**Background**

A supplier of drive systems sells complete axes to builders of packaging and handling machines. It needs an AC servo motor with resolver feedback to go with its existing drive and cable sets, made under contract. The motor bolts to a gearbox or straight to a machine frame. About 8,000 a year are needed.

**Goals**

- 1.6 kW: 3.8 N m at 4050 rpm, 5.5 N m continuous at standstill, 20 N m peak.
- Rotor inertia of 2.5 kg cm² at most.
- 700 N side load at the middle of the shaft end, with 10,000 h of bearing life at rated speed.
- Each cable's exit can be set over at least 240° on site.
- The drive can read the winding temperature and trip on it.
- The resolver can be changed and zeroed in service without disturbing winding or bearings.
- Factory cost of 180 euros or less.

**Constraints**

- Mounting: IEC FF100 flange with pilot 80 j6, 3 high, and four M6 screws on a 100 mm circle, fitted from behind. Shaft end 14 k6 × 30 with a 5 × 5 × 25 key and an M5 centre thread.
- Drive: up to 300 V, 6 A continuous, 20 A peak. It excites a one-pole-pair resolver with 7 V at 4 kHz.
- Cables: M23, six-pole for power and twelve-pole for feedback.
- Room, with the cables leading rearward: 100 mm wide, 105 mm above the shaft axis, and 260 mm behind the mounting face without the cables' plugs.
- Mass: 7 kg at most.
- IP65, with gear oil possible at the shaft. 40 °C ambient, insulation class F, no fan or coolant. The motor sits on a steel plate about 330 mm square.
- No holding brake is needed.

The designer's answer:

**What the axis asks of the shaft**

There is no gearbox in the motor, so the shaft gives the full 20 N m itself. The side load acts 15 mm in front of the flange. The front bearing's middle lies 20.5 mm behind the flange and the rear one's 149.5 mm, a span of 129 mm. The front bearing therefore carries 700 × 164.5 / 129 = 893 N, and the rear one 193 N.

A 6204 with a rating of about 12.8 kN lasts (12.8 / 0.893)³ = 2,900 million turns, or 12,000 h at 4050 rpm. A 6203, at about 9.6 kN, gives some 5,000 h and fails. A 6202, at about 7.8 kN, is enough behind: over 60,000 h with the spring's thrust.

**A rotor between two limits**

Torque follows bore squared times length, and inertia follows the fourth power of the bore. A bore of 45 with an 80 mm stack needs a gap shear of 5.5 / (2π × 0.0225² × 0.08) = 22 kPa, which is reasonable without a fan. The rotor then has about 2.2 kg cm².

A 50 mm bore with a 65 mm stack gives the same torque at about 2.7 kg cm², over the limit. A 38 mm bore needs a 112 mm stack, and the motor grows to 268 mm behind the flange, also over.

Sixteen N48UH magnets make eight poles in two rows. With twelve teeth the cogging repeats every 15°, so the rows stand 7.5° apart to cancel its main part. A 0.3 mm glass band holds the magnets and leaves a running gap of 0.35 mm.

**Twelve coils on straight teeth**

A distributed winding has long end turns that heat without giving torque, and it is slow to insert. One coil per tooth suits a winding machine. In a one-piece stator, though, the needle needs free room between the coils.

I split the stator instead. A star of teeth, open outward, takes finished bobbins from outside and then goes into a separate yoke. Bridges 0.5 mm thick at the bore keep each star sheet whole, at the price of some leakage flux.

Each coil has 45 turns of 0.75 mm wire on a PPS bobbin, with four coils in series per phase. I estimate 76 V per 1000 rpm and 2.7 Ω between terminals. That is √3 × 76 / 104.7 = 1.26 N m per ampere before saturation, so 5.5 N m needs at least 4.4 A. A ring board on the bobbins' pins joins the coils in star, which saves joining 24 wire ends by hand.

**The stack is the housing**

The usual aluminium tube round the stack loses here. An M6 screw head on the 100 mm circle comes within 45 mm of the axis, and the stack already reaches 44.5 mm there. A 3 mm tube would block the screws, or take iron and copper from the motor. It would also add a bored part and a shrink fit against the cost aim.

So the yoke sheets form the outside, with lobes for four M5 × 110 tie bolts. The bolts clamp the stack between two cast shields. Eight lugs on each shield, turned together with its bearing seat, centre it in a 76.5 mm bore of the end sheets.

The castings are aluminium A380 and weigh about 0.95 kg. In iron they would add some 1.5 kg and bring the motor above 7 kg.

**Leading the heat to the flange**

At standstill the winding loses 3 × 4.7² × 1.35 = 90 W cold, and about 130 W hot. Most of it should leave through the flange. The front end turns are potted in epoxy of 1.9 W/m K, shaped to the shield's inside. A soft filler closes the 0.3 mm between them, so the stator can still be drawn off.

A KTY sensor for reading and two PTC thermistors for tripping lie in series, one on each phase.

**Shaft and bearings**

The shaft is C45. The keyway leaves a round core of 11 mm in the shaft end. At the keyway's inner end, 2.5 mm in front of the flange, bending in that core is 700 × 12.5 / 131 = 67 MPa and peak torsion 20,000 / 261 = 77 MPa, together 149 MPa against a yield of about 300. Fatigue at the keyway's notch isn't shown: it must be worked out before release, and may call for a stronger steel.

The front bearing is fixed between shoulders and circlips. The rear one floats under a wave spring of about 100 N, so aluminium and steel can expand differently. The lip seal runs on its own 19 mm track, whose hardening isn't in the model yet and must be added. The 20 mm bearing passes over that track without touching it.

**Cables that turn, a resolver that comes off**

An upright M23 plug with its cable bend does not fit in the 55 mm left above the deck. Angled, rotatable receptacles do. In line along the motor, the front one could not face rearward past the other. Side by side at 35 mm, each would lose more than 100° to its neighbour, close to the 120° allowed. Staggered by 24 mm as well, they stand 42 mm apart and lose 80 to 90°.

The leads pass loosely through silicone bushes, with at least 35 mm of slack in a loop.

The resolver sits behind the rear bearing. Its stator turns under three clamped washers for zeroing. Power, sensor and resolver leads each have a plug, so the wired connector housing comes away whole once the earth lead is unscrewed.

**Keeping jets and oil out**

The shaft seal is FKM with its sprung lip outward. Each shield has an O-ring in a formed groove against the stack, and one on the rear shield's spigot seals the connector housing. Bonded seals lie under the tie bolts and housing screws, and flat gaskets under cover and receptacles. Resin and paint close the joints between the sheets.

**Processes for 8,000 a year**

Stator and rotor need 480 sheets a motor, 3.8 million a year. They are stamped from 0.5 mm M400-50A and interlocked in the die, so each pack leaves it as one piece.

Shields, housing and cover are die-cast with draft and even walls. Shields and housing are then machined at seats, joints and holes. Bobbins are moulded round their pins. Shaft and balance rings are turned. Bearings, seals, resolver, magnets and receptacles are bought.

**From packs to a closed motor**

1. Slide the wound bobbins on the star, add the sensors, and lower the star into the warmed yoke. Solder the board, impregnate, and pot the front end.
2. Build, band, magnetise and balance the rotor, and press it into the front shield's bearing.
3. Lower the stator over the rotor on a guide. Add the rear shield and tie bolts, then the shaft seal and key.
4. Fit and zero the resolver, screw on the pre-wired housing, connect the earth and three plugs, and close the cover.

For resolver service, the cover and housing come off. Bearings and winding stay untouched.

**Check against the brief**

- 3.8 N m at 4050 rpm: to be tested. The cold back EMF is 76 × 4.05 = 308 V, slightly above the drive's 300 V, so the drive must weaken the field a little until the magnets are warm. Even then I estimate that this point takes the full 300 V. The buyer must confirm that the drive can do this; if not, the coils need fewer turns on a longer stack.
- 5.5 N m at standstill: to be tested, estimated at 4.7 A.
- 20 N m peak: to be tested. I estimate 21 N m at 20 A, a thin margin; a shortfall would also call for more stack.
- Class F at 40 °C: to be tested. The estimate is 148 °C at standstill torque against 155 °C, the tightest point of the design. Held still, one phase can take two thirds of the loss: that hot spot is to be calculated, and may demand better potting.
- Inertia: met, 2.2 of 2.5 kg cm².
- Side load and life: fatigue life met by calculation, 12,000 h. Lasting thrust on top would shorten this. The grease's life in the warm bearings is to be tested.
- Cable exits: met for each alone, 272° for power with the feedback elbow facing rearward, and 279° for feedback with the power elbow turned aside. They cannot both use the full range at once.
- Temperature signal: sensors fitted for reading and tripping; whether the drive takes them in series is to be asked of the buyer. The thermistors switch at 150 ± 5 °C, at worst 3 K below the estimate for standstill torque, so false trips there are to be tested, and prevented by a cooler winding.
- Resolver service: met.
- Flange, shaft end, resolver type and connectors: met, with pilot 80 j6 × 3, four 7 mm holes on 100 mm; 14 k6 × 30, key 5 × 5 × 25, M5; one pole pair; M23 with 6 and 12 poles.
- Room: met, 89 of 100 mm wide, 236 of 260 mm behind the flange, 93 of 105 mm above the axis, caps included.
- Mass: met, 6.1 kg at most.
- IP65 and gear oil: to be tested. The stack's tightness rests on resin and paint.
- 180 euros: not costed; quotes must settle it before release. The tubeless stack, machine-wound coils and interlocked sheets serve it. Shims chosen for each motor work against it.

I accept two more trade-offs. A failed coil means a new stator, since the resin bonds star and yoke. The rear hub may reach about 110 °C, so its plugs are rated for 130 °C.

design.py (build123d, millimetres) builds the pieces and their assembly, and ends with product, the parts list, where each made piece names the folder of its shop programs. Its other words: bodies: what moves as one, the first standing still; joins: how the copies of a body hold; joints: a tree, each at 0 in the pose drawn; holds_by: the pair that keeps a setting, or hand, or load; flexible: thin and springy; cables: drawn only; order: each copy with the way it comes from, and how far; show: about six seconds of the product at work; stands: false if it is held, hung or bolted down; mounted: what a wall, door or bench holds; in_place: wound, tied or threaded where it sits; yearly: how many are made in a year; spec: the ratings, loads, sizes and flows of such a product; drives: what moves each axis; tolerances: datums, sizes and fits that matter, by piece. Part 1 of 3:

FILE: design.py
"""Permanent magnet servo motor with resolver: frame 89, 3.8 N m at 4050 rpm, 8 poles, 12 teeth, IP65.

Pieces on the motor's axis are built along z, with y up and x toward the far side; station() lays them along the product's x.
"""

import functools
import math

from build123d import *


# Flange, IEC 60072 FF100
FLANGE, FLANGE_T, FLANGE_CORNER = 89, 7, 3
FLANGE_PCD, FLANGE_HOLE = 100, 7
RELIEF_D, RELIEF_L = 13, 5  # in the body behind each hole, for an M6 washer
PILOT_D, PILOT_H = 80, 3  # j6
PILOT_INNER_D, PILOT_FLOOR = 72, 1.5  # the floor lies behind the shaft's shoulder, clear of a hub
AXIS_HEIGHT = FLANGE / 2

# Lengths of the body's sections, and where each begins behind the flange face
FRONT_L, STACK_L, REAR_L, HOUSING_L, COVER_L = 50, 80, 20, 60, 15
STACK_X = FRONT_L
REAR_X = STACK_X + STACK_L
HOUSING_X = REAR_X + REAR_L
COVER_X = HOUSING_X + HOUSING_L

# Outline that runs through the whole body: a round with two side flats and eight lobes
BODY_D, BODY_FLATS = 89, 84
LOBE_FAR, LOBE_NEAR, LOBE_R, LOBE_BLEND = 37.5, 23, 6.5, 2
BODY_TOP = LOBE_FAR + LOBE_R
PAD_HALF = LOBE_NEAR + LOBE_R
PAD_TOP, PAD_CORNER = 45.2, 1.5  # flat top of rear shield, housing and cover
FLUTES, FLUTE_R = (19.5, 22.3), 0.5  # grooves along the top and the underside
FRONT_PROUD, REAR_PROUD = 0.3, 0.5  # the castings beyond the stack, at their partings

# Die casting
STOCK = 0.5  # on machined faces
OUTER_DRAFT, CORE_DRAFT, SHORT_DRAFT = 0.65, 1.4, 3
CAST_FILLET, SMALL_FILLET = 1.2, 0.7
LEAD_IN = 0.5
M4_LEAD, M5_LEAD, DOWEL_LEAD = (2.9, 8.5), (3.8, 11), (3.4, 10)  # diameter and depth of the core pins that lead the drills

# Fasteners: metric coarse pitches, and depths of tap and drill; a tap's lead of 2.5 pitches lies past the screw's tip
PITCH = {3: 0.5, 4: 0.7, 5: 0.8}
CLEARANCE = {3: 3.4, 4: 4.5, 5: 5.5}
DRILL_POINT = 140
TIE_BOLTS = [(sx * LOBE_FAR, sy * LOBE_NEAR) for sy in (1, -1) for sx in (1, -1)]
TIE_BOLT_L, TIE_TAP = 110, (5, 12.6, 14)
TIE_POCKET_D, TIE_POCKET_DEPTH = 9.5, 47
TIE_COUNTERBORE = (10, 6.5)  # DIN 974-1 for M5, milled into each cored pocket: diameter, depth
TOP_LOBES = [(sx * LOBE_NEAR, sy * LOBE_FAR) for sy in (1, -1) for sx in (1, -1)]
DOWEL, DOWEL_D, DOWEL_L, DOWEL_SEAT = TOP_LOBES[0], 4, 16, 6  # a spring pin on the floor of its hole clocks each shield, and earths the stack
HOUSING_SCREWS = [(sx * 19.5, sy * 36) for sy in (1, -1) for sx in (1, -1)]
HOUSING_SCREW_L, HOUSING_SCREW_HOLE, M4_TAP = 14, 4.3, (4, 8.6, 9.9)
COVER_SCREW_L, COVER_TAP = 12, (4, 10, 11.3)
M3_SCREW_L, RECEPTACLE_TAP, CLAMP_TAP = 8, (3, 6.2, 7.1), (3, 8.7, 9.8)
EARTH_SCREW_L, TERMINAL_T, TERMINAL_REACH = 8, 0.75, 11
CLAMP_WASHER_T, LOCK_WASHER_T, SERRATED_T = 0.8, 0.9, 0.4

# Seals
CORD = 1.5
FACE_RING_ID, FACE_GROOVE_W, FACE_LAND, GROOVE_DEPTH = 86, 2, 1.3, 1.15
SPIGOT_RING_ID, SPIGOT_RING_STRETCH = 71, 0.35
SEAL_BORE, SEAL_OD, SEAL_W, SEAL_X = 19, 35, 7, PILOT_FLOOR + 0.2  # DIN 3760 AS 19 x 35 x 7
COVER_GASKET_T, COVER_RECESS, COVER_RIM = 1.5, 1.2, 1.1
COVER_GASKET_FLATS, COVER_GASKET_BORE, COVER_GASKET_NOTCH = 81.5, 76.8, 7.4  # they leave the squeezed rubber room in the recess
BASE_GASKET_OD, BASE_GASKET_T, BASE_RECESS = 24.4, 1, 0.8
HOUSING_SEAL, TIE_SEAL, BONDED_LIP = (7, 5.4, 4.5, 1), (9, 6.8, 5.7, 1), 0.15  # outside, web, bore, thickness: under the heads that lie outside the O-rings
CENTRING_D, CENTRING_T = 5.05, 0.25  # the web of the tie bolts' seals, as the shank has stretched it

# Bearings (bore, outside, width, inner ring's outside) and what holds them
FRONT_BEARING, FRONT_BEARING_X = (20, 47, 14, 28.6), 13.5  # 6204
REAR_BEARING, REAR_BEARING_Z = (15, 35, 11, 21.4), 14  # 6202
BORE_CLIP_T, BORE_GROOVE_D, BORE_GROOVE_W = 1.75, 49.5, 1.85  # DIN 472
SHAFT_CLIP_T, SHAFT_GROOVE_D, SHAFT_GROOVE_W = 1.2, 19, 1.3  # DIN 471
BEARING_SHIM = (46.9, 37, 0.5)  # DIN 988, chosen in steps of 0.1 to take up the play before the circlip
WAVE_OD, WAVE_ID, WAVE_T, WAVE_H, WAVE_FREE = 34.4, 28.2, 0.4, 4.2, 9  # 21 N/mm: 85 to 115 N over all lengths of stack, shields and shaft
FRONT_BEARING_END = FRONT_BEARING_X + FRONT_BEARING[2]
BORE_CLIP_X = FRONT_BEARING_END + BEARING_SHIM[2]
BORE_GROOVE_END = BORE_CLIP_X + BORE_CLIP_T
WAVE_Z = REAR_BEARING_Z + REAR_BEARING[2]

# Registers: eight lugs on each shield, turned with its bearing seat, enter the round bore of the yoke's end sheets
REGISTER_D, REGISTER_PLAY, REGISTER_SHEETS = 76.5, 0.04, 4
REGISTER_L, REGISTER_W, REGISTER_LEAD = 1.8, 5, 0.3

# Inside of the front shield
ROOM_FLATS, ROOM_DIAGONAL, ROOM_BOSS_R, ROOM_CORNER = (74.8, 78.8), 79, 7, 3  # round the end windings, in both shields
LOBE_CORE_D, LOBE_CORE_OUT, LOBE_CORE_END = 7.9, 0.7, 33.6  # pins from the flange side, set out from the lobes' middles
FRONT_WALL = 6
FRONT_HUB_D, FRONT_HUB_END = 55, 33.5
SEAL_SHOULDER_D, SEAL_SHOULDER_END, BEARING_RELIEF_D = 31, 12, 40
FRONT_RIBS, RIB_T, RIB_END = 4, 2.5, 24
FRONT_GROOVE_R, FRONT_GROOVE_DEPTH = (21, 26), 7.5  # cores the hub out from the flange side

# Rear shield
REAR_BEVEL, REAR_BEVEL_ANGLE = 2, 16
NOTCH_L, NOTCH_W, NOTCH_FLOOR, NOTCH_ANGLE = 3.5, 12, 5.4, 8  # pry notches in the side lobes
LUG_CORNER, LUG_R, LUG_PLAY = (22.5, 35.5), 5, 0.25  # the housing's two lugs, which clock it
REAR_WALL_Z, REAR_CORE_DRAFT = 16, 2.4
WINDOW_PARTING, BORE_PARTING = 18, 31.5  # where the cores of the die's halves meet
TIE_LEAD, PAD_POCKET, UNDER_POCKET = (4.9, 10), (4.2, 12.5), (4.2, 9.5)  # core pins: diameter, depth
PAD_POCKETS = [(side * x, 41.6) for side in (1, -1) for x in (16.5, 26)]
UNDER_POCKETS = [(side * 24.5, -38.5) for side in (1, -1)]
SPIGOT_D, SPIGOT_L, SPIGOT_INNER_D, SPIGOT_PLAY = 74, 6, 67.2, 0.04
SPIGOT_GROOVE_Z, SPIGOT_GROOVE_W = 22, 2
REAR_HUB_D, REAR_HUB_START, REAR_HUB_END, REAR_SHOULDER_D = 43, 13.5, 36.4, 28
REAR_HUB_NOSE_D = 38.4  # keeps the hub 3.5 from the board's pins
WINDOW_R, WINDOW_W, WINDOW_FROM, WINDOW_ARC = 30.1, 6.4, 86, 58  # for the phase leads
SENSOR_WINDOW_D, SENSOR_WINDOW_ANGLE, BUSH_BORE, BUSH_L = 5, 69, 3, 4  # the temperature leads keep apart from them
CLAMP_PCD, CLAMP_BOSS_D, CLAMP_ANGLES, SOCKET_ANGLES = 43.5, 6.6, (55, 175, 295), (115, 25)
EARTH_R, EARTH_ANGLE, EARTH_BOSS_D, EARTH_BOSS_END = 28, 225, 9, 28

# Connector housing and its deck
DECK_W, DECK_FROM, DECK_TOP, DECK_T = 76, 3.5, 49.5, 5
DECK_FRONT_R, DECK_REAR_R = 2.5, 4
DECK_HOLES = [(s * 34.5, z) for z in (7.3, 55.3) for s in (1, -1)]  # across, along: M4, for a terminal box
DECK_PIN, DECK_PIN_D, DECK_PIN_DEPTH, DECK_PIN_MOUTH = (-31.5, 39.3), 5, 3, 6.2
GUSSET, DECK_RIB_R, DECK_RIB_Y = 4.2, 3.2, 44.1  # under the deck's edges and middle, round the receptacles' screws
HOUSING_FLANGE_T = 7
HOUSING_ROOM_D, HOUSING_ROOM_FLATS, HOUSING_ROOM_PAD, COVER_BOSS_R = 82.4, 76.5, (54.2, 42.5), 5.6
HOUSING_CORE_DRAFT = 1
LEAD_HOLE_D, LEAD_HOLE_DEPTH = 17, 12
GROMMET_BORE, GROMMET_DEPTH, GROMMET_LIP = 9, 6, (18.6, 0.7)  # the leads slide and turn in it
GROMMET_D = LEAD_HOLE_D + 0.3  # free, so that it grips its hole
RECEPTACLES = [(-17.5, 18.7), (17.5, 42.7)]  # across, along: power, feedback

# Rear cover
COVER_PLATE_T, COVER_EDGE, DRUM_D, DRUM_EDGE = 4.5, 0.6, 70, 1.5
COVER_WALL, COVER_LIP, COVER_LIP_D = 3, 2, 75.6
SINK_D = 9.2  # for ISO 10642 M4
STOP_PAD_D = 6.6
COVER_PEGS, COVER_PEG_D = [(side * 24.7, 40.1) for side in (1, -1)], 3.8  # they enter only the top corners of the housing

# Laminations: the die interlocks them, and counts them by the strip's gauge to STACK_L within half a sheet
SHEET = 0.5  # with its insulating coat
SHEETS = round(STACK_L / SHEET)
INTERLOCK_D, INTERLOCK_H, INTERLOCK_GRIP = 1.5, 0.3, 0.02
YOKE_INTERLOCK, STAR_INTERLOCK_R, CORE_INTERLOCK_R = (13.5, 38.1), 33, 15.3
TEETH, POLES = 12, 8
HALF_SLOT = 180 / TEETH
STATOR_BORE, SHOE_BACK, BRIDGE, BRIDGE_W = 45, 24, 0.5, 4
TOOTH_W, YOKE_INSIDE, TOOTH_SEAT, BOND = 6.6, 36, 0.6, 0.02
TIP_GAP, FLANK_GAP, TOOTH_LEAD = 0.05, 0.15, 0.4  # round each tooth in its seat; the first sheet's teeth are smaller, as a lead-in
TONGUE_W, TONGUE_H = 2, 0.8  # on the top tooth, to clock the star
CORE_FLATS, CORE_SEAT_D, CORE_PLAY, CORE_NIB = 35.7, 22, 0.06, 0.6
CORE_KEYWAY, TAB_PLAY = (3, 1.2), 0.1  # width, depth
CORE_HOLE_D, CORE_HOLE_PCD = 4.5, 31.5  # they lighten the rotor

# Winding: a liner wraps each side of each coil, so that every way to the iron is over 3 long
LINER_T, LINER_BEND, LINER_EDGE, LINER_OVERHANG = 0.2, 0.2, 3.8, 6
LINER_GAP, LINER_BACK = 0.03, YOKE_INSIDE - 0.08  # to the middle of the slot, and under the yoke
BOBBIN_FOOT, BOBBIN_DEPTH, BOBBIN_FLANGE, BOBBIN_ROOF = SHOE_BACK + LINER_T, 11.5, 0.82, 0.08
INNER_FLANGE_W, INNER_FLANGE_OVERHANG = (12.1, 12.84), 7.5  # at its back and at its face
OUTER_FLANGE_W, OUTER_FLANGE_OVERHANG = 18.1, (8.5, 12.5)  # in front, and behind, where it pilots the board
BOBBIN_HOLE = (TOOTH_W + 0.2, STACK_L + 0.8)
BOBBIN_TUBE, BOBBIN_CORNER = (8.7, STACK_L + 4.6), 2
POST_DEPTH, POST_W, POST_FROM, SEAT_W, SEAT_H = 1.5, 6.6, 2.5, 1.2, 10  # the post holds two pins, and its rib seats the board
PIN_D, PIN_L, PIN_DEPTH, PIN_R, PIN_SIDE = 0.8, 9, 4, 23.85, 2.2
PIN_NECK_D, PIN_NECK = 0.5, (1, 2)  # from, to: the pins are moulded in, and the plastic grips them by the neck
TURNS, WIRE_D, COIL_GAP = 45, 0.75, 0.31  # 76 V per 1000 rpm, 2.7 ohms between terminals; from the turns to the middle of the slot
FIRST_TOOTH = 90
SENSOR_R, SENSOR_SIZE, SENSOR_ANGLES = 31.1, (3.2, 6, 2.2), (0, 30, 60)  # one on the last coil of each phase, next to the star point
SENSOR_PAD, SENSOR_PAD_T = 6, 2

# Potting, which leads the heat of the front end turns to the flange
POTTING_FROM, POTTING_L, POTTING_GAP, POTTING_LEAD = 1, 14, 0.3, 1  # it stays clear of the stack's joint face, and of the shield's cast wall
GATE_MARK = 0.6  # stands on the front end of each bobbin's outer flange

# Connection board
BOARD_OD, BOARD_ID, BOARD_T = 69.4, 44.6, 1.6
BOARD_X = REAR_X + SEAT_H
COIL_HOLE_D, PHASE_HOLE_D, PHASE_PAD_R, PHASE_PAD_TURN = 1.2, 1.6, 32, -5
SENSOR_HOLE_D, SENSOR_HOLE_R, SENSOR_HOLE_ANGLE = 2.8, 32, 73

# Rotor
MAGNET_W, MAGNET_T, MAGNET_EDGE, MAGNET_L, ROW_OFFSET = 14, 4, 2.7, 39.8, 7.5
ROTOR_D, BAND_T = CORE_FLATS + 2 * MAGNET_T, 0.3
RING_T, RING_BORE, BAND_LAP = 5, CORE_SEAT_D - 0.07, 2.5  # the aluminium rings stay tight when hot
RING_RECESS_D, RING_RECESS = 33.4, 0.4  # clears the interlocks

# Shaft: the end is IEC 60072 14 k6 x 30 with a DIN 6885 keyway
END_D, END_L, END_CHAMFER = 14, 30, 0.7
KEY_W, KEY_L, KEYWAY_DEPTH, KEY_ANGLE = 5, 25, 3, 190
KEYWAY_W = KEY_W - 0.03  # the middle of P9
END_SEAT_D, FRONT_SEAT_D, REAR_SEAT_D = END_D + 0.007, FRONT_BEARING[0] + 0.007, REAR_BEARING[0] + 0.005  # the middles of k6, k5 and k5
CENTRE_TAP = (5, 12.5, 16)  # DIN 332 D
CENTRE_MOUTH_D, TAIL_CENTRE_D = 7, 3
SEAL_NOSE_D, SEAL_NOSE_L, TRACK_END, TRACK_RAMP = 17, 2, 9.7, 0.8  # bearing and circlip pass over the seal's track without touching it
COLLAR_D, ABUTMENT_D, TAIL_KEYWAY = 26, 19, (2, 0.8)
TAIL_THREAD, TAIL_PITCH, TAIL_RELIEF_D, TAIL_RELIEF_L, TAIL_THREAD_L = 8, 1, 6.5, 2, 9

# Resolver, size 15, and its guard
RESOLVER_Z, RESOLVER_L, RESOLVER_BORE, RESOLVER_ROTOR_D = 33.5, 16, 10, 20
RESOLVER_FLANGE_D, RESOLVER_FLANGE_T, RESOLVER_BODY_D = 36.8, 3.1, 34
RESOLVER_SHIM = (16, 10, 1)  # DIN 988, chosen in steps of 0.1 to set the rotor level with the stator
RESOLVER_GROOVE_Z, RESOLVER_GROOVE_W = 6.5, 2
OUTLET_ANGLE, OUTLET_R, OUTLET_Z, OUTLET_SIZE = 345, 21.7, 13, (5.4, 11, 8)
GUARD_WALL, GUARD_H, GUARD_TOP_D, GUARD_TAB = 1.3, 12.5, 22, (12, 1.5, 8)
FINGERS, FINGER_W, FINGER_T, FINGER_L, GUARD_BEAD = 3, 5, 1.1, 9.5, 0.3  # ramps of 25 and 30 degrees: about 15 N on and off
RESOLVER_X = REAR_X + RESOLVER_Z
NUT_X = RESOLVER_X + RESOLVER_L
SHAFT_END_X = NUT_X + TAIL_THREAD_L

# Angled M23 receptacle, built on the deck with z up and the mouth toward +x
BASE, BASE_T, BASE_PITCH, BASE_CONE_H, NECK_D, NECK_H = 28, 3.1, 22.6, 8.5, 25, 11.4
SWIVEL_D, SWIVEL_FACET, BARREL_D, BARREL_Z, BARREL_END = 27.6, 12.9, 27, 27.5, 22.5
CREST_W, CREST_TOP, LID_SCREW_X, LID_SCREW_L = 12, 41.2, -10.6, 10
SEAM = [(-16, 37.3), (-12.5, 37.3), (-8, 32.8), (-5, 32.8), (15, 12.8)]
GRIP_GROOVES = [(34, -1), (44, -4.2), (55, -4.2), (71, -1.3)]  # degrees from the top, and where each begins
GRIP_GROOVE_W, GRIP_GROOVE_END, GRIP_SWEEP = 0.8, 21, (3.2, 32)  # the top groove's front end sweeps up: length, degrees
GRIP_POCKET = (104, 9, 3)  # degrees from the top, where it begins, width
CRESCENT_X, CRESCENT_R, ARROW, MARK_W, MARK_DEPTH = 3, (6.6, 5), (17, 20, 1.3), 0.5, 0.25  # on the crest; the arrow: tip, base, half width
SPANNER_FLAT = (9, 15.5, 13.1)  # from, to, off the middle
NOSE_D, NOSE_END, NOSE_RELIEF_D, NOSE_RELIEF_L = 23, 41.5, 21.8, 3  # M23 x 1
SWIVEL_SEAT_D, ELBOW_BORE, INSERT_D, INSERT_X, INSERT_L = 21, 18, 20, 10.5, 17.5
INSERT_KEY, SHROUD_D, SHROUD_L, WELL_D = (2, 1), 16.8, 10, 4.2
CRIMP_SUNK, CRIMP_L, CONTACT_L, EARTH_LEAD = 4, 6, 23, 2.5  # the earth contact makes first and breaks last
EARTH_SPRING_W, EARTH_SPRING_T, EARTH_SPRING_L = 2, 0.3, 9
POWER_PIN, POWER_CRIMP, SIGNAL_PIN, SIGNAL_CRIMP = 2, 3, 1, 1.8
CAP_D, CAP_L, CAP_FLOOR = 26, 20.6, 1.8
CAP_RIM_D, CAP_RIM_L, CAP_FLUTES, CAP_TAB_R, CAP_TAB_ARC = 29, 4.8, 27, 16, 60
CAP_BEAD = 0.4

# Labels
LABEL_T = 0.2
PLATE_X, PLATE_SIZE = 94, (70, 34)
WARNING_X, WARNING_SIDE, WARNING_BASE = 170.7, 28.5, -14

# Sockets on the rear shield's hub, at which the wired housing unplugs
POWER_SOCKET, SENSOR_SOCKET = (7.4, 18, 16), (5.4, 7.4, 12)  # radial, across, along
SOCKET_OFF, SOCKET_DROP, EAR_W, EAR_T = 4, 3, 6, 1.5
PLUG_WALL, PLUG_NOSE, PLUG_L = 0.9, 6, 7


def polar(radius, angle):
    return radius * math.cos(math.radians(angle)), radius * math.sin(math.radians(angle))


def turned(point, angle):
    c, s = polar(1, angle)
    return point[0] * c - point[1] * s, point[0] * s + point[1] * c


def slope(angle):
    return math.tan(math.radians(angle))


CLAMPS = [polar(CLAMP_PCD / 2, a) for a in CLAMP_ANGLES]
HUB_SCREWS = CLAMPS + [polar(CLAMP_PCD / 2, a) for a in SOCKET_ANGLES]
SENSOR_WINDOW = polar(WINDOW_R, SENSOR_WINDOW_ANGLE)
EARTH = polar(EARTH_R, EARTH_ANGLE)
FLANGE_HOLES = [polar(FLANGE_PCD / 2, 45 + 90 * k) for k in range(4)]
LOBE_CORES = [polar(math.hypot(x, y) + LOBE_CORE_OUT, math.degrees(math.atan2(y, x))) for x, y in TIE_BOLTS + TOP_LOBES]
BASE_SCREWS = [(sx * BASE_PITCH / 2, sy * BASE_PITCH / 2) for sx in (1, -1) for sy in (1, -1)]
RECEPTACLE_SCREWS = [(x + dx, z + dz) for x, z in RECEPTACLES for dx, dz in BASE_SCREWS]
TOOTH_ANGLES = [FIRST_TOOTH + k * 360 / TEETH for k in range(TEETH)]
COIL_ENDS = [[turned((PIN_R, side * PIN_SIDE), a) for side in (-1, 1)] for a in TOOTH_ANGLES]
BOBBIN_PINS = [(PIN_R - BOBBIN_FOOT, side * PIN_SIDE) for side in (-1, 1)]
POST_TOP = STACK_L / 2 + INNER_FLANGE_OVERHANG
PHASE_PADS = [polar(PHASE_PAD_R, a + PHASE_PAD_TURN) for a in TOOTH_ANGLES[:3]]
SENSOR_HOLE = polar(SENSOR_HOLE_R, SENSOR_HOLE_ANGLE)
YOKE_INTERLOCKS = [(sx * YOKE_INTERLOCK[0], sy * YOKE_INTERLOCK[1]) for sx in (1, -1) for sy in (1, -1)]
STAR_INTERLOCKS = [polar(STAR_INTERLOCK_R, a) for a in TOOTH_ANGLES]
CORE_INTERLOCKS = [polar(CORE_INTERLOCK_R, 90 * k) for k in range(4)]
POWER_WAY_R = 5.5
POWER_WAYS = [polar(POWER_WAY_R, 30 + 60 * k) for k in range(6)]
SIGNAL_WAYS = [polar(6.3, 90 + 40 * k) for k in range(9)] + [polar(2.4, 90 + 120 * k) for k in range(3)]
PHASE_WAYS, EARTH_WAY = (4, 5, 0), 3  # U, V, W on pins 4, 5 and 6; the brake's pins 1 and 2 stay empty
EARTH_WAY_ANGLE = 30 + 60 * EARTH_WAY
SIGNAL_USED = (0, 1, 3, 4, 5, 6, 10, 11)  # pins 1, 2, 4, 5, 6, 7, 11, 12


def level(z):
    return Plane.XY.offset(z)


def facing_front(z):
    """A plane at z whose normal points toward the shaft end; x is mirrored, y stays up."""
    return Plane((0, 0, z), x_dir=(-1, 0, 0), z_dir=(0, 0, -1))


def revolved(*points):
    """A solid of revolution about z from (radius, z) corners; a third number rounds its corner."""
    with BuildPart() as solid:
        with BuildSketch(Plane.XZ) as section:
            Polygon(*[p[:2] for p in points], align=None)
            for r, z, rounding in [p for p in points if len(p) == 3]:
                fillet(section.vertices().sort_by_distance((r, z))[0], rounding)
        revolve(axis=Axis.Z)
    return solid.part


def drafted(section, length, angle):
    """A section extruded along z, narrowing by its draft."""
    with BuildPart() as solid:
        extrude(section, amount=length, taper=angle)
    return solid.part


def drilled(d, depth):
    """The room of a blind drilled hole, from z = 0 down."""
    return revolved((0, 0), (d / 2, 0), (d / 2, -depth), (0, -depth - d / 2 / slope(DRILL_POINT / 2)))


def core_pin(d, depth, draft=CORE_DRAFT):
    """The room that a round-nosed core pin leaves, from z = 0 down."""
    with BuildPart() as pin:
        add(revolved((0, 0), (d / 2, 0), (d / 2 - depth * slope(draft), -depth), (0, -depth)))
        fillet(pin.faces().sort_by(Axis.Z)[0].edges(), d / 5)
    return pin.part


def dowel_hole():
    """The room of a spring pin's hole, reamed H7 as deep as the pin goes, and drilled a little deeper."""
    ream, core = DOWEL_D / 2, DOWEL_D / 2 - 0.1
    return revolved((0, 0), (ream, 0), (ream, -DOWEL_SEAT), (core, -DOWEL_SEAT), (core, -DOWEL_SEAT - 1), (0, -DOWEL_SEAT - 1 - core / slope(DRILL_POINT / 2)))


def tapped(d, thread, depth):
    """The room of a blind tapped hole, from z = 0 down."""
    core = (d - PITCH[d]) / 2
    return revolved((0, 0), (d / 2, 0), (d / 2, -thread), (core, -thread), (core, -depth), (0, -depth - core / slope(DRILL_POINT / 2)))


def body_outline(proud=0.0, padded=False):
    """The body's section, grown by proud; padded gives it the square shoulders of the rear sections."""
    with BuildSketch() as outline:
        Circle(BODY_D / 2 + proud)
        Rectangle(BODY_FLATS + 2 * proud, 2 * BODY_TOP - 2, mode=Mode.INTERSECT)
        RectangleRounded(2 * (PAD_HALF + proud), 2 * (BODY_TOP + proud), LOBE_R + proud)
        if padded:
            RectangleRounded(2 * (PAD_HALF + proud), PAD_TOP + proud, max(PAD_CORNER + proud, 0.5), align=(Align.CENTER, Align.MIN))
        with Locations(*TIE_BOLTS):
            Circle(LOBE_R + proud)
        roots = [v for v in outline.vertices() if abs(math.hypot(v.X, v.Y) - BODY_D / 2 - proud) < 1e-4 and abs(v.X) < BODY_FLATS / 2 + proud - 1e-3]
        fillet(roots, LOBE_BLEND - proud)
    return outline.sketch


def lug_outlines(grow=0.0):
    """The corners of the top pad, where the housing's lugs reach into the rear shield."""
    with BuildSketch() as corners:
        with Locations((LUG_CORNER[0] - grow, LUG_CORNER[1] - grow)):
            RectangleRounded(4 * LUG_R, 4 * LUG_R, LUG_R + grow, align=Align.MIN)
        mirror(about=Plane.YZ)
    return corners.sketch


def shield_room(grow=0.0):
    """The mouth of the room in either shield, grown by grow: even walls, with a boss in each lobe."""
    with BuildSketch() as room:
        Rectangle(*ROOM_FLATS)
        Rectangle(ROOM_DIAGONAL, ROOM_DIAGONAL, rotation=45, mode=Mode.INTERSECT)
        with Locations(*TIE_BOLTS, *TOP_LOBES):
            Circle(ROOM_BOSS_R, mode=Mode.SUBTRACT)
        fillet(room.vertices(), ROOM_CORNER)
        if grow:
            offset(amount=grow)
    return room.sketch


def face_seal_path():
    return shield_room(FACE_LAND + FACE_GROOVE_W / 2).face().outer_wire()


def face_groove():
    """The O-ring groove that follows the room in a shield's joint face, from z = 0 down."""
    with BuildPart() as groove:
        with BuildSketch():
            add(shield_room(FACE_LAND + FACE_GROOVE_W))
            add(shield_room(FACE_LAND), mode=Mode.SUBTRACT)
        extrude(amount=-GROOVE_DEPTH)
    return groove.part


def register_lugs():
    """As cast: one on each boss of the room, from z = 0 up."""
    with BuildPart() as lugs:
        with BuildSketch():
            for x, y in TIE_BOLTS + TOP_LOBES:
                Rectangle(REGISTER_D, REGISTER_W, rotation=math.degrees(math.atan2(y, x)), align=(Align.MIN, Align.CENTER))
            Circle(REGISTER_D / 2 + STOCK + 0.1, mode=Mode.INTERSECT)
            add(shield_room(), mode=Mode.SUBTRACT)
        extrude(amount=REGISTER_L, taper=SHORT_DRAFT)
    return lugs.part


def joint_face_cut():
    """What is turned off a shield to leave its joint face at z = 0, and the register h7 above it."""
    r = (REGISTER_D - REGISTER_PLAY) / 2
    return revolved((FLANGE, 0), (r, 0), (r, REGISTER_L - REGISTER_LEAD), (r - REGISTER_LEAD, REGISTER_L), (0, REGISTER_L), (0, 2 * REGISTER_L), (FLANGE, 2 * REGISTER_L))


def circles_at(shape, z, *radii, within=1.0):
    return [e for e in shape.edges().filter_by(GeomType.CIRCLE) if abs(e.arc_center.Z - z) < 1e-4 and math.hypot(e.arc_center.X, e.arc_center.Y) < 1e-4 and any(abs(e.radius - r) < within for r in radii)]


# Castings


@functools.cache
def front_shield_casting():
    end, hub_end = FRONT_L + STOCK, FRONT_HUB_END + STOCK
    with BuildPart() as casting:
        extrude(level(FLANGE_T) * body_outline(FRONT_PROUD), amount=end - FLANGE_T, taper=OUTER_DRAFT)
        for side in (1, -1):
            with Locations(*[Location((s * x, side * (BODY_TOP + FRONT_PROUD), FLANGE_T), (side * OUTER_DRAFT, 0, 0)) for x in FLUTES for s in (1, -1)]):
                Cylinder(FLUTE_R, 2 * end, mode=Mode.SUBTRACT)
        with BuildSketch(facing_front(FLANGE_T)) as flange:
            Rectangle(FLANGE, FLANGE)
            chamfer(flange.vertices(), FLANGE_CORNER)
            fillet(flange.vertices(), CAST_FILLET)
        extrude(amount=FLANGE_T + STOCK, taper=2)
        pilot, front = PILOT_D / 2 + STOCK, -PILOT_H - STOCK
        add(revolved((0, front), (pilot - 0.1, front), (pilot, -STOCK, SMALL_FILLET), (pilot + 1, -STOCK), (pilot + 1, 0), (0, 0)))
        with BuildSketch(facing_front(FLANGE_T)):
            with Locations(*FLANGE_HOLES):
                Circle(FLANGE_HOLE / 2 - 0.3)
        extrude(amount=FLANGE_T + STOCK, taper=2, mode=Mode.SUBTRACT)

        # Each lobe is cored from both ends
        with Locations(facing_front(-STOCK - 1)), Locations(*LOBE_CORES):
            add(core_pin(LOBE_CORE_D, LOBE_CORE_END + STOCK + 1), mode=Mode.SUBTRACT)
        for places, lead in ((TIE_BOLTS, M5_LEAD), (TOP_LOBES, DOWEL_LEAD)):
            with Locations(level(end)), Locations(*places):
                add(core_pin(*lead, SHORT_DRAFT), mode=Mode.SUBTRACT)

        # The room round the hub, with ribs across it
        hub = FRONT_HUB_D / 2
        foot = hub + (hub_end - FRONT_WALL) * slope(2)
        with BuildPart(mode=Mode.SUBTRACT) as room:
            extrude(facing_front(end) * shield_room(), amount=end - FRONT_WALL, taper=CORE_DRAFT)
            add(revolved((0, FRONT_WALL), (foot, FRONT_WALL), (hub, hub_end), (0, hub_end)), mode=Mode.SUBTRACT)
            fillet(room.faces().sort_by(Axis.Z)[0].edges(), CAST_FILLET)
            with BuildSketch(level(FRONT_WALL - 1)):
                with PolarLocations(hub - 1, FRONT_RIBS, 45):
                    Rectangle(BODY_TOP - hub, RIB_T + 2 * (RIB_END - FRONT_WALL) * slope(2), align=(Align.MIN, Align.CENTER))
            extrude(amount=RIB_END - FRONT_WALL + 1, taper=2, mode=Mode.SUBTRACT)
            floor = room.edges().group_by(Axis.Z)[0].filter_by(GeomType.LINE)
            fillet([e for e in floor if abs((e % 0).dot(e.center().normalized())) > 0.9], SMALL_FILLET)

        # Cored seats of the bearing, from behind, and of the seal, from the front
        seat, seal, neck = FRONT_BEARING[1] / 2 - STOCK, SEAL_OD / 2 - STOCK, SEAL_SHOULDER_D / 2
        seal_end, relief = SEAL_X + SEAL_W - STOCK, BEARING_RELIEF_D / 2
        add(revolved((0, hub_end), (seat + 0.2, hub_end), (seat - 0.3, FRONT_BEARING_X + STOCK, SMALL_FILLET), (relief, FRONT_BEARING_X + STOCK),
                     (relief - 0.5, SEAL_SHOULDER_END, SMALL_FILLET), (neck, SEAL_SHOULDER_END), (neck + 0.2, seal_end), (seal - 0.2, seal_end, SMALL_FILLET), (seal + 0.1, PILOT_FLOOR),
                     (PILOT_INNER_D / 2 - 1, PILOT_FLOOR, CAST_FILLET), (PILOT_INNER_D / 2, front), (0, front)), mode=Mode.SUBTRACT)
        inner, outer = FRONT_GROOVE_R
        add(revolved((inner, PILOT_FLOOR), (outer, PILOT_FLOOR), (outer - 0.5, FRONT_GROOVE_DEPTH, CAST_FILLET), (inner + 0.5, FRONT_GROOVE_DEPTH, CAST_FILLET)), mode=Mode.SUBTRACT)
        with Locations(level(end)):
            add(register_lugs())
    return casting.part


def make_front_shield():
    pilot, seat, seal, far = PILOT_D / 2, FRONT_BEARING[1] / 2, SEAL_OD / 2, FLANGE
    with BuildPart() as shield:
        add(front_shield_casting())
        # Flange face and pilot
        add(revolved((far, 0), (pilot, 0), (pilot, LEAD_IN - PILOT_H), (pilot - LEAD_IN, -PILOT_H), (0, -PILOT_H), (0, -2 * PILOT_H), (far, -2 * PILOT_H)), mode=Mode.SUBTRACT)
        # Seat of the lip seal, H8
        add(revolved((0, PILOT_FLOOR), (seal + 0.3, PILOT_FLOOR), (seal, PILOT_FLOOR + 0.8), (seal, SEAL_X + SEAL_W), (0, SEAL_X + SEAL_W)), mode=Mode.SUBTRACT)
        # Hub face, bearing seat H7 and its circlip groove
        groove, groove_start = BORE_GROOVE_D / 2, BORE_GROOVE_END - BORE_GROOVE_W
        add(revolved((0, FRONT_BEARING_X), (seat, FRONT_BEARING_X), (seat, groove_start), (groove, groove_start), (groove, BORE_GROOVE_END), (seat, BORE_GROOVE_END),
                     (seat, FRONT_HUB_END - LEAD_IN), (seat + LEAD_IN, FRONT_HUB_END), (FRONT_HUB_D / 2 + 1, FRONT_HUB_END), (FRONT_HUB_D / 2 + 1, FRONT_L), (0, FRONT_L)), mode=Mode.SUBTRACT)
        # Joint face with its register, groove and holes
        with Locations(level(FRONT_L)):
            add(joint_face_cut(), mode=Mode.SUBTRACT)
            add(face_groove(), mode=Mode.SUBTRACT)
            with Locations(*TIE_BOLTS):
                add(tapped(*TIE_TAP), mode=Mode.SUBTRACT)
            with Locations(DOWEL):
                add(dowel_hole(), mode=Mode.SUBTRACT)
        # Mounting holes, and the reliefs behind them
        with Locations(level(FLANGE_T)), Locations(*FLANGE_HOLES):
            Hole(FLANGE_HOLE / 2, FLANGE_T)
            Cylinder(RELIEF_D / 2, RELIEF_L, align=(Align.CENTER, Align.CENTER, Align.MIN), mode=Mode.SUBTRACT)
    return shield.part


@functools.cache
def rear_shield_casting():
    end, spigot_end, hub_end = REAR_L + STOCK, REAR_L + SPIGOT_L + STOCK, REAR_HUB_END + STOCK
    outline = body_outline(REAR_PROUD, padded=True)
    with BuildPart() as casting:
        extrude(level(REAR_BEVEL) * outline, amount=end - REAR_BEVEL, taper=1.1)
        with Locations(facing_front(REAR_BEVEL)):
            add(drafted(outline, REAR_BEVEL + STOCK, REAR_BEVEL_ANGLE))
        with BuildSketch(level(end)):
            Circle(SPIGOT_D / 2 + STOCK + 0.1)
        extrude(amount=SPIGOT_L, taper=2)

        # Notches for the housing's lugs, and pry notches in the side lobes
        with BuildSketch(facing_front(end)):
            add(lug_outlines(LUG_PLAY + 0.2))
            for x, y in TIE_BOLTS:
                with Locations(Location((x, y), math.degrees(math.atan2(y * slope(NOTCH_ANGLE) / LOBE_NEAR, x / LOBE_FAR)))):
                    with Locations((NOTCH_FLOOR, 0)):
                        Rectangle(NOTCH_FLOOR, NOTCH_W, align=(Align.MIN, Align.CENTER))
        extrude(amount=NOTCH_L + STOCK, taper=SHORT_DRAFT, mode=Mode.SUBTRACT)

        # The room for the end windings and the board, and the recess inside the spigot
        hub, inside, hub_start = REAR_HUB_D / 2, SPIGOT_INNER_D / 2, REAR_HUB_START - STOCK
        with BuildPart(mode=Mode.SUBTRACT) as room:
            extrude(facing_front(REAR_WALL_Z) * shield_room(-(REAR_WALL_Z + STOCK) * slope(REAR_CORE_DRAFT)), amount=REAR_WALL_Z + STOCK, taper=-REAR_CORE_DRAFT)
            add(revolved((0, REAR_WALL_Z), (hub + 0.3, REAR_WALL_Z), (REAR_HUB_NOSE_D / 2, hub_start), (0, hub_start)), mode=Mode.SUBTRACT)
            fillet(room.faces().sort_by(Axis.Z)[-1].edges(), CAST_FILLET)
        add(revolved((0, REAR_L), (inside, REAR_L), (inside + 0.5, spigot_end), (0, spigot_end)), mode=Mode.SUBTRACT)

        # Hub with bosses for the resolver's clamps and the sockets, and the earth boss on its rib
        root = REAR_L - 1
        with BuildSketch(level(root)) as foot:
            Circle(hub + 0.5)
            with Locations(*HUB_SCREWS):
                Circle(CLAMP_BOSS_D / 2 + 0.5)
            fillet(foot.vertices(), CAST_FILLET)
        extrude(amount=hub_end - root, taper=2)
        with BuildSketch(level(root)):
            with PolarLocations((hub + inside) / 2, 1, EARTH_ANGLE):
                Rectangle(inside - hub + 4, EARTH_BOSS_D + 1.5)
        extrude(amount=SPIGOT_L - 2, taper=SHORT_DRAFT)
        fillet(casting.faces().filter_by(Plane.XY).filter_by_position(Axis.Z, REAR_L - 0.01, REAR_L + 0.01).sort_by(SortBy.AREA)[-1].edges(), SMALL_FILLET)
        with Locations((*EARTH, root)):
            Cone(EARTH_BOSS_D / 2 + 0.45, EARTH_BOSS_D / 2, EARTH_BOSS_END + STOCK - root, align=(Align.CENTER, Align.CENTER, Align.MIN))

        # Cored seats of the bearing and the resolver, and the windows for the leads
        seat, shoulder, recess = REAR_BEARING[1] / 2 - STOCK, REAR_SHOULDER_D / 2, RESOLVER_FLANGE_D / 2 - STOCK
        add(revolved((0, hub_start), (seat + 0.2, hub_start), (seat - 0.3, WAVE_Z + WAVE_H - STOCK, SMALL_FILLET), (shoulder + 0.2, WAVE_Z + WAVE_H - STOCK), (shoulder, BORE_PARTING),
                     (shoulder + 0.2, RESOLVER_Z + STOCK), (recess - 0.2, RESOLVER_Z + STOCK, SMALL_FILLET), (recess, hub_end), (0, hub_end)), mode=Mode.SUBTRACT)
        with BuildSketch(level(WINDOW_PARTING)):
            with BuildLine() as way:
                CenterArc((0, 0), WINDOW_R, WINDOW_FROM, WINDOW_ARC)
            SlotArc(way.edge(), WINDOW_W)
            with Locations(SENSOR_WINDOW):
                Circle(SENSOR_WINDOW_D / 2)
        extrude(amount=REAR_L + SMALL_FILLET - WINDOW_PARTING, both=True, taper=-5, mode=Mode.SUBTRACT)

        # Core pins: leads for the drills, and pockets in the thick places of pad and underside
        front, back, boss = facing_front(-STOCK), level(end), level(EARTH_BOSS_END + STOCK)
        for plane, places, pin in ((front, TIE_BOLTS, TIE_LEAD), (front, TOP_LOBES, DOWEL_LEAD), (back, TIE_BOLTS, TIE_LEAD), (back, HOUSING_SCREWS, M4_LEAD),
                                   (back, PAD_POCKETS, PAD_POCKET), (back, UNDER_POCKETS, UNDER_POCKET), (boss, [EARTH], M4_LEAD)):
            with Locations(plane), Locations(*places):
                add(core_pin(*pin, SHORT_DRAFT), mode=Mode.SUBTRACT)
        with Locations(front):
            add(register_lugs())
    return casting.part


def make_rear_shield():
    spigot, spigot_end, far = (SPIGOT_D - SPIGOT_PLAY) / 2, REAR_L + SPIGOT_L, FLANGE
    seat, recess, floor = REAR_BEARING[1] / 2, RESOLVER_FLANGE_D / 2 + 0.01, SPIGOT_D / 2 - GROOVE_DEPTH
    with BuildPart() as shield:
        add(rear_shield_casting())
        # Bearing seat H7
        add(revolved((0, 0), (REAR_HUB_D / 2 + 1, 0), (REAR_HUB_D / 2 + 1, REAR_HUB_START), (seat + LEAD_IN, REAR_HUB_START), (seat, REAR_HUB_START + LEAD_IN),
                     (seat, WAVE_Z + WAVE_H), (0, WAVE_Z + WAVE_H)), mode=Mode.SUBTRACT)
        # Rear face and spigot with its O-ring groove
        add(revolved((far, REAR_L), (spigot, REAR_L), (spigot, SPIGOT_GROOVE_Z), (floor, SPIGOT_GROOVE_Z), (floor, SPIGOT_GROOVE_Z + SPIGOT_GROOVE_W), (spigot, SPIGOT_GROOVE_Z + SPIGOT_GROOVE_W),
                     (spigot, spigot_end - LEAD_IN), (spigot - LEAD_IN, spigot_end), (SPIGOT_INNER_D / 2, spigot_end), (SPIGOT_INNER_D / 2, spigot_end + 1), (far, spigot_end + 1)), mode=Mode.SUBTRACT)
        # Hub face and the resolver's recess H7
        split(bisect_by=level(REAR_HUB_END), keep=Keep.BOTTOM)
        add(revolved((0, RESOLVER_Z), (recess, RESOLVER_Z), (recess, REAR_HUB_END - LEAD_IN), (recess + LEAD_IN, REAR_HUB_END), (0, REAR_HUB_END)), mode=Mode.SUBTRACT)
        # Joint face with its register, groove and pin hole
        with Locations(facing_front(0)):
            add(joint_face_cut(), mode=Mode.SUBTRACT)
            add(face_groove(), mode=Mode.SUBTRACT)
            with Locations((-DOWEL[0], DOWEL[1])):
                add(dowel_hole(), mode=Mode.SUBTRACT)
        with Locations(level(REAR_L)):
            with Locations(*TIE_BOLTS):
                Hole(CLEARANCE[5] / 2)
            with Locations(*HOUSING_SCREWS):
                add(tapped(*M4_TAP), mode=Mode.SUBTRACT)
        with Locations(*[(*p, REAR_HUB_END) for p in HUB_SCREWS]):
            add(tapped(*CLAMP_TAP), mode=Mode.SUBTRACT)
        with Locations((*EARTH, EARTH_BOSS_END)):
            Cylinder(EARTH_BOSS_D / 2 + 0.2, 1, align=(Align.CENTER, Align.CENTER, Align.MIN), mode=Mode.SUBTRACT)
            add(tapped(*M4_TAP), mode=Mode.SUBTRACT)
    return shield.part


def deck_section(z):
    """The deck as cast, at z along the housing: drafted toward the front, with stock on top."""
    less = (HOUSING_L + STOCK - z) * slope(OUTER_DRAFT)
    half, top, under = DECK_W / 2 + 0.4 - less, DECK_TOP + STOCK + 0.4 - less, DECK_TOP - DECK_T - 0.4 + less
    right = [(PAD_HALF - 1, under - GUSSET - 1), (PAD_HALF + GUSSET, under), (half, under), (half, top)]
    with BuildSketch(level(z)) as section:
        Polygon(*right, *[(-x, y) for x, y in reversed(right)], align=None)
    return section.sketch


def housing_room():
    """The housing's inside as cast: even walls, with a boss in each side lobe and two ribs under the deck."""
    (width, top), end = HOUSING_ROOM_PAD, HOUSING_L + STOCK
    with BuildPart() as room:
        with BuildSketch(facing_front(end)) as mouth:
            Circle(HOUSING_ROOM_D / 2)
            Rectangle(HOUSING_ROOM_FLATS, HOUSING_ROOM_D - 2, mode=Mode.INTERSECT)
            RectangleRounded(width - 1.4, HOUSING_ROOM_D / 2, 4, align=(Align.CENTER, Align.MAX))
            RectangleRounded(width, top, 2.4, align=(Align.CENTER, Align.MIN))
            with Locations(*TIE_BOLTS):
                Circle(COVER_BOSS_R, mode=Mode.SUBTRACT)
            fillet([v for v in mouth.vertices() if min(math.dist((v.X, v.Y), p) for p in TIE_BOLTS) < COVER_BOSS_R + 0.01], 2 * CAST_FILLET)
            rib = RECEPTACLES[1][0] - BASE_PITCH / 2
            with Locations((rib, DECK_RIB_Y), (-rib, DECK_RIB_Y)):
                Circle(DECK_RIB_R, mode=Mode.SUBTRACT)
            fillet([v for v in mouth.vertices() if math.dist((abs(v.X), v.Y), (rib, DECK_RIB_Y)) < DECK_RIB_R + 0.01], CAST_FILLET)
        extrude(amount=end - HOUSING_FLANGE_T, taper=HOUSING_CORE_DRAFT)
        fillet(room.faces().sort_by(Axis.Z)[0].edges(), SMALL_FILLET)
    return room.part


def lead_hole_pins():
    """The slide's two pins, which core the ways for the leads through the deck."""
    with BuildPart() as pins:
        with BuildSketch(Plane.XZ.offset(-DECK_TOP - 3 * STOCK)):
            with Locations(*RECEPTACLES):
                Circle(LEAD_HOLE_D / 2 - 0.3)
        extrude(amount=LEAD_HOLE_DEPTH, taper=SHORT_DRAFT)
    return pins.part


@functools.cache
def connector_housing_casting():
    end = HOUSING_L + STOCK
    with BuildPart() as casting:
        with Locations(facing_front(end)):
            add(drafted(body_outline(REAR_PROUD, padded=True), end + NOTCH_L - LUG_PLAY, OUTER_DRAFT))
        with BuildSketch(facing_front(-STOCK)):
            Rectangle(2 * FLANGE, 2 * FLANGE)
            add(lug_outlines(STOCK), mode=Mode.SUBTRACT)
        extrude(amount=NOTCH_L, taper=-SHORT_DRAFT, mode=Mode.SUBTRACT)
        with BuildPart() as deck:
            loft([deck_section(DECK_FROM), deck_section(end)], ruled=True)
            fillet(deck.faces().sort_by(Axis.Z)[0].edges().filter_by(Axis.Y), DECK_FRONT_R)
        add(housing_room(), mode=Mode.SUBTRACT)
        add(lead_hole_pins(), mode=Mode.SUBTRACT)
        bore = SPIGOT_D / 2 - STOCK
        add(revolved((0, -STOCK), (bore + 0.15, -STOCK), (bore - 0.25, HOUSING_FLANGE_T), (0, HOUSING_FLANGE_T)), mode=Mode.SUBTRACT)
        # The side lobes are cored from the front, over the heads of the tie bolts, and from behind for the cover's screws
        for plane, pin in ((facing_front(-STOCK), core_pin(TIE_POCKET_D, TIE_POCKET_DEPTH)), (level(end), core_pin(*M4_LEAD, SHORT_DRAFT))):
            with Locations(plane), Locations(*TIE_BOLTS):
                add(pin, mode=Mode.SUBTRACT)
    return casting.part

def make_connector_housing():
    bore = SPIGOT_D / 2
    deck = Plane((0, DECK_TOP, 0), x_dir=(1, 0, 0), z_dir=(0, 1, 0))
    with BuildPart() as housing:
        add(connector_housing_casting())
        # Front face round the lugs, bore H7 for the spigot, screw holes, room for the tie bolts' heads and seals
        with BuildSketch(facing_front(0)):
            Rectangle(2 * FLANGE, 2 * FLANGE)
            add(lug_outlines(), mode=Mode.SUBTRACT)
        extrude(amount=NOTCH_L, mode=Mode.SUBTRACT)
        add(revolved((0, 0), (bore + LEAD_IN, 0), (bore, LEAD_IN), (bore, HOUSING_FLANGE_T), (0, HOUSING_FLANGE_T)), mode=Mode.SUBTRACT)
        with Locations(*HOUSING_SCREWS):
            Cylinder(HOUSING_SCREW_HOLE / 2, 2 * HOUSING_FLANGE_T, mode=Mode.SUBTRACT)
        with Locations(facing_front(0)), Locations(*TIE_BOLTS):
            Hole(TIE_COUNTERBORE[0] / 2, TIE_COUNTERBORE[1])
        # Rear face
        split(bisect_by=level(HOUSING_L), keep=Keep.BOTTOM)
        with Locations(*[(*p, HOUSING_L) for p in TIE_BOLTS]):
            add(tapped(*COVER_TAP), mode=Mode.SUBTRACT)
        # Deck: face, rear corners and holes
        split(bisect_by=deck, keep=Keep.BOTTOM)
        with BuildSketch(deck):
            with Locations((0, -HOUSING_L)):
                Rectangle(FLANGE, DECK_REAR_R, align=(Align.CENTER, Align.MIN))
                RectangleRounded(DECK_W + 0.8, HOUSING_L, DECK_REAR_R, align=(Align.CENTER, Align.MIN), mode=Mode.SUBTRACT)
        extrude(amount=-DECK_T - 1, mode=Mode.SUBTRACT)
        with Locations(deck):
            with Locations(*[(x, -z) for x, z in RECEPTACLES]):
                Hole(LEAD_HOLE_D / 2, LEAD_HOLE_DEPTH)
            with Locations(*[(x, -z) for x, z in RECEPTACLE_SCREWS]):
                add(tapped(*RECEPTACLE_TAP), mode=Mode.SUBTRACT)
            with Locations(*[(x, -z) for x, z in DECK_HOLES]):
                Hole(2, 2 * DECK_T)
            with Locations((DECK_PIN[0], -DECK_PIN[1])):
                add(drilled(DECK_PIN_D, DECK_PIN_DEPTH), mode=Mode.SUBTRACT)
                Cone(0, DECK_PIN_MOUTH / 2, DECK_PIN_MOUTH / 2, align=(Align.CENTER, Align.CENTER, Align.MAX), mode=Mode.SUBTRACT)
    return housing.part


def make_rear_cover():
    drum, inside, lip = DRUM_D / 2, DRUM_D / 2 - COVER_WALL, COVER_LIP_D / 2 - COVER_WALL
    with BuildPart() as cover:
        side = COVER_PLATE_T - COVER_EDGE
        extrude(body_outline(REAR_PROUD, padded=True), amount=side, taper=SHORT_DRAFT)
        extrude(cover.faces().sort_by(Axis.Z)[-1], amount=COVER_EDGE, taper=40)
        with BuildSketch(level(COVER_PLATE_T)):
            Circle(drum)
        extrude(amount=COVER_L - COVER_PLATE_T, taper=2)
        fillet(cover.faces().sort_by(Axis.Z)[-1].edges(), DRUM_EDGE)
        fillet(circles_at(cover, COVER_PLATE_T, drum), CAST_FILLET)
        # Recess for the gasket, pads on which the screws clamp solid, and the lip and pegs that go into the housing
        extrude(body_outline(REAR_PROUD - COVER_RIM, padded=True), amount=COVER_RECESS, taper=SHORT_DRAFT, mode=Mode.SUBTRACT)
        with Locations(*TIE_BOLTS):
            Cone(STOP_PAD_D / 2, STOP_PAD_D / 2 + COVER_RECESS * slope(SHORT_DRAFT), COVER_RECESS, align=(Align.CENTER, Align.CENTER, Align.MIN))
        with BuildSketch(facing_front(COVER_RECESS)):
            Circle(COVER_LIP_D / 2)
            with Locations(*COVER_PEGS):
                Circle(COVER_PEG_D / 2)
        extrude(amount=COVER_RECESS + COVER_LIP, taper=5)
        with BuildPart(mode=Mode.SUBTRACT) as room:
            add(revolved((0, -COVER_LIP), (lip + 0.3, -COVER_LIP), (lip, COVER_RECESS), (inside + 0.1, COVER_RECESS + 1.5), (inside - 0.4, COVER_L - COVER_WALL), (0, COVER_L - COVER_WALL)))
            fillet(circles_at(room, COVER_L - COVER_WALL, inside), CAST_FILLET)
        with Locations(*[(*p, COVER_PLATE_T) for p in TIE_BOLTS]):
            CounterSinkHole(CLEARANCE[4] / 2, SINK_D / 2, counter_sink_angle=90)
    return cover.part


# Stator


def interlocked(section, places):
    """A sheet with half-sheared pegs on its underside, which grip in the pits of the sheet before it."""
    with BuildPart() as sheet:
        extrude(section, amount=SHEET)
        with Locations(*places):
            Cylinder((INTERLOCK_D + INTERLOCK_GRIP) / 2, INTERLOCK_H, align=(Align.CENTER, Align.CENTER, Align.MAX))
            with Locations(level(SHEET)):
                Hole(INTERLOCK_D / 2, INTERLOCK_H)
    return sheet.part


def yoke_section(register=False):
    with BuildSketch() as section:
        add(body_outline())
        with Locations(*[(sx * x, sy * BODY_TOP) for x in FLUTES for sx in (1, -1) for sy in (1, -1)]):
            Circle(FLUTE_R, mode=Mode.SUBTRACT)
        if register:
            Circle(REGISTER_D / 2, mode=Mode.SUBTRACT)
        else:
            RegularPolygon(YOKE_INSIDE, TEETH, major_radius=False, rotation=HALF_SLOT, mode=Mode.SUBTRACT)
            with PolarLocations(YOKE_INSIDE, TEETH):
                RectangleRounded(2 * (TOOTH_SEAT + TIP_GAP), TOOTH_W + 2 * FLANK_GAP, 0.25, mode=Mode.SUBTRACT)
            with PolarLocations(YOKE_INSIDE + TOOTH_SEAT, 1, FIRST_TOOTH):
                RectangleRounded(2 * (TONGUE_H + FLANK_GAP), TONGUE_W + 2 * FLANK_GAP, 0.25, mode=Mode.SUBTRACT)
        with Locations(*TIE_BOLTS):
            Circle(CLEARANCE[5] / 2, mode=Mode.SUBTRACT)
        with Locations(DOWEL):
            Circle(DOWEL_D / 2, mode=Mode.SUBTRACT)
    return section.sketch


def make_yoke_lamination():
    return interlocked(yoke_section(), YOKE_INTERLOCKS)


def make_register_lamination():
    return interlocked(yoke_section(register=True), YOKE_INTERLOCKS)


def star_section(lead=0.0):
    # Every sheet keeps its bridges between the tooth shoes
    tip = YOKE_INSIDE + TOOTH_SEAT - lead
    with BuildSketch() as section:
        RegularPolygon(SHOE_BACK, TEETH, major_radius=False, rotation=HALF_SLOT)
        with PolarLocations(tip, TEETH):
            RectangleRounded(tip - STATOR_BORE / 2, TOOTH_W - 2 * lead, 0.3, align=(Align.MAX, Align.CENTER))
        with PolarLocations(tip, 1, FIRST_TOOTH):
            RectangleRounded(2 * TONGUE_H, TONGUE_W - 2 * lead, 0.3)
        with PolarLocations(STATOR_BORE / 2 + BRIDGE, TEETH, HALF_SLOT):
            RectangleRounded(3, BRIDGE_W, 0.5, align=(Align.MIN, Align.CENTER), mode=Mode.SUBTRACT)
        Circle(STATOR_BORE / 2, mode=Mode.SUBTRACT)
    return section.sketch


def make_star_lamination():
    return interlocked(star_section(), STAR_INTERLOCKS)


def make_star_end_lamination():
    """The first sheet of the star: it leads into the yoke, and is pierced where the others have pegs."""
    with BuildPart() as sheet:
        extrude(star_section(TOOTH_LEAD), amount=SHEET)
        with Locations(*STAR_INTERLOCKS):
            Hole(INTERLOCK_D / 2)
    return sheet.part


def make_bobbin():
    """x runs outward along the tooth from the bobbin's foot, z rearward from the middle of the stack."""
    flanges = ((0, 1, INNER_FLANGE_W, [INNER_FLANGE_OVERHANG] * 2), (BOBBIN_DEPTH, -1, [OUTER_FLANGE_W] * 2, OUTER_FLANGE_OVERHANG))
    with BuildPart() as bobbin:
        for back, way, (back_w, face_w), (front, rear) in flanges:
            face, ridge = back + way * BOBBIN_FLANGE, back + way * (BOBBIN_FLANGE + BOBBIN_ROOF)
            with BuildPart():
                with BuildSketch(level(-STACK_L / 2 - front)):
                    side = [(back, back_w / 2), (face - way * 0.15, face_w / 2), (face, face_w / 2)]
                    Polygon(*side, (ridge, 0), *[(x, -y) for x, y in reversed(side)], align=None)
                extrude(amount=front + STACK_L + rear, dir=(0, 0, 1))
                with BuildSketch(Plane.YZ), Locations((0, (rear - front) / 2)):
                    RectangleRounded(face_w, front + STACK_L + rear, BOBBIN_CORNER)
                extrude(amount=BOBBIN_DEPTH, mode=Mode.INTERSECT)
        with BuildSketch(Plane.YZ):
            RectangleRounded(*BOBBIN_TUBE, BOBBIN_CORNER)
        extrude(amount=BOBBIN_DEPTH)
        with BuildSketch(Plane.YZ):
            Rectangle(*[side + 2 * BOBBIN_DEPTH * slope(0.55) for side in BOBBIN_HOLE])
        extrude(amount=BOBBIN_DEPTH, taper=0.55, mode=Mode.SUBTRACT)
        # Post for the terminal pins, behind the tooth's shoe, with the board's seat between them
        with Locations((-POST_DEPTH, 0, STACK_L / 2 + POST_FROM)):
            for width, top in ((POST_W, INNER_FLANGE_OVERHANG), (SEAT_W, SEAT_H)):
                Box(POST_DEPTH + BOBBIN_FLANGE, width, top - POST_FROM, align=(Align.MIN, Align.CENTER, Align.MIN))
        with Locations(level(POST_TOP - PIN_DEPTH)), Locations(*BOBBIN_PINS):
            add(make_terminal_pin(), mode=Mode.SUBTRACT)
    return bobbin.part


def make_terminal_pin():
    r, neck, (start, end) = PIN_D / 2, PIN_NECK_D / 2, PIN_NECK
    return revolved((0, 0), (r, 0), (r, start), (neck, start), (neck, end), (r, end), (r, PIN_L - 0.5), (r - 0.25, PIN_L), (0, PIN_L))


def coil_build(radius):
    """How deep the turns lie on the bobbin's tube."""
    return radius * slope(HALF_SLOT) - COIL_GAP - BOBBIN_TUBE[0] / 2


def wound_turns():
    """The outside of a coil, from flange to flange."""
    with BuildPart() as turns:
        for x in (BOBBIN_FLANGE + BOBBIN_ROOF, BOBBIN_DEPTH - BOBBIN_FLANGE - BOBBIN_ROOF):
            build = coil_build(BOBBIN_FOOT + x)
            with BuildSketch(Plane.YZ.offset(x)):
                RectangleRounded(*[side + 2 * build for side in BOBBIN_TUBE], BOBBIN_CORNER + build)
        loft(ruled=True)
    return turns.part


def make_coil():
    """The turns stay within the flanges; both ends are wrapped round the pins, and dip-soldered."""
    riser = BOBBIN_FLANGE + BOBBIN_ROOF + WIRE_D / 2 + 0.05
    with BuildPart() as coil:
        add(wound_turns())
        with BuildSketch(level(POST_TOP)), Locations(*BOBBIN_PINS):
            Circle(PIN_D / 2 + WIRE_D + BOND)
            Rectangle(riser + WIRE_D / 2 + 0.05 - BOBBIN_PINS[0][0], WIRE_D + 0.1, align=(Align.MIN, Align.CENTER))
            Circle(PIN_D / 2 + BOND, mode=Mode.SUBTRACT)
        extrude(amount=2 * WIRE_D)
        with BuildSketch(level(POST_TOP)), Locations(*[(riser, y) for _, y in BOBBIN_PINS]):
            Circle(WIRE_D / 2)
        extrude(amount=BOBBIN_TUBE[1] / 2 + 1 - POST_TOP)
        with BuildSketch(Plane.YZ):
            RectangleRounded(*BOBBIN_TUBE, BOBBIN_CORNER)
        extrude(amount=BOBBIN_DEPTH, mode=Mode.SUBTRACT)
    return coil.part


def liner_corners(inset):
    """Where the liner's web meets its legs, inset from its outside; x is the radius along the tooth."""
    return [(x, x * slope(HALF_SLOT) - (LINER_GAP + inset) / math.cos(math.radians(HALF_SLOT))) for x in (SHOE_BACK + inset, LINER_BACK - inset)]


def make_slot_liner():
    """A length of tape along the wound bobbin: its web parts the phases, and its edges are folded behind both flanges, against shoe and yoke."""
    with BuildPart() as liner:
        for inset, mode in ((0, Mode.ADD), (LINER_T, Mode.SUBTRACT)):
            foot, back = liner_corners(inset)
            with BuildSketch() as section:
                Polygon((foot[0], LINER_EDGE), (back[0], LINER_EDGE), back, foot, align=None)
                fillet(section.vertices().sort_by(Axis.Y)[2:], LINER_BEND + LINER_T - inset)
            extrude(amount=STACK_L / 2 + LINER_OVERHANG, both=True, mode=mode)
    return liner.part
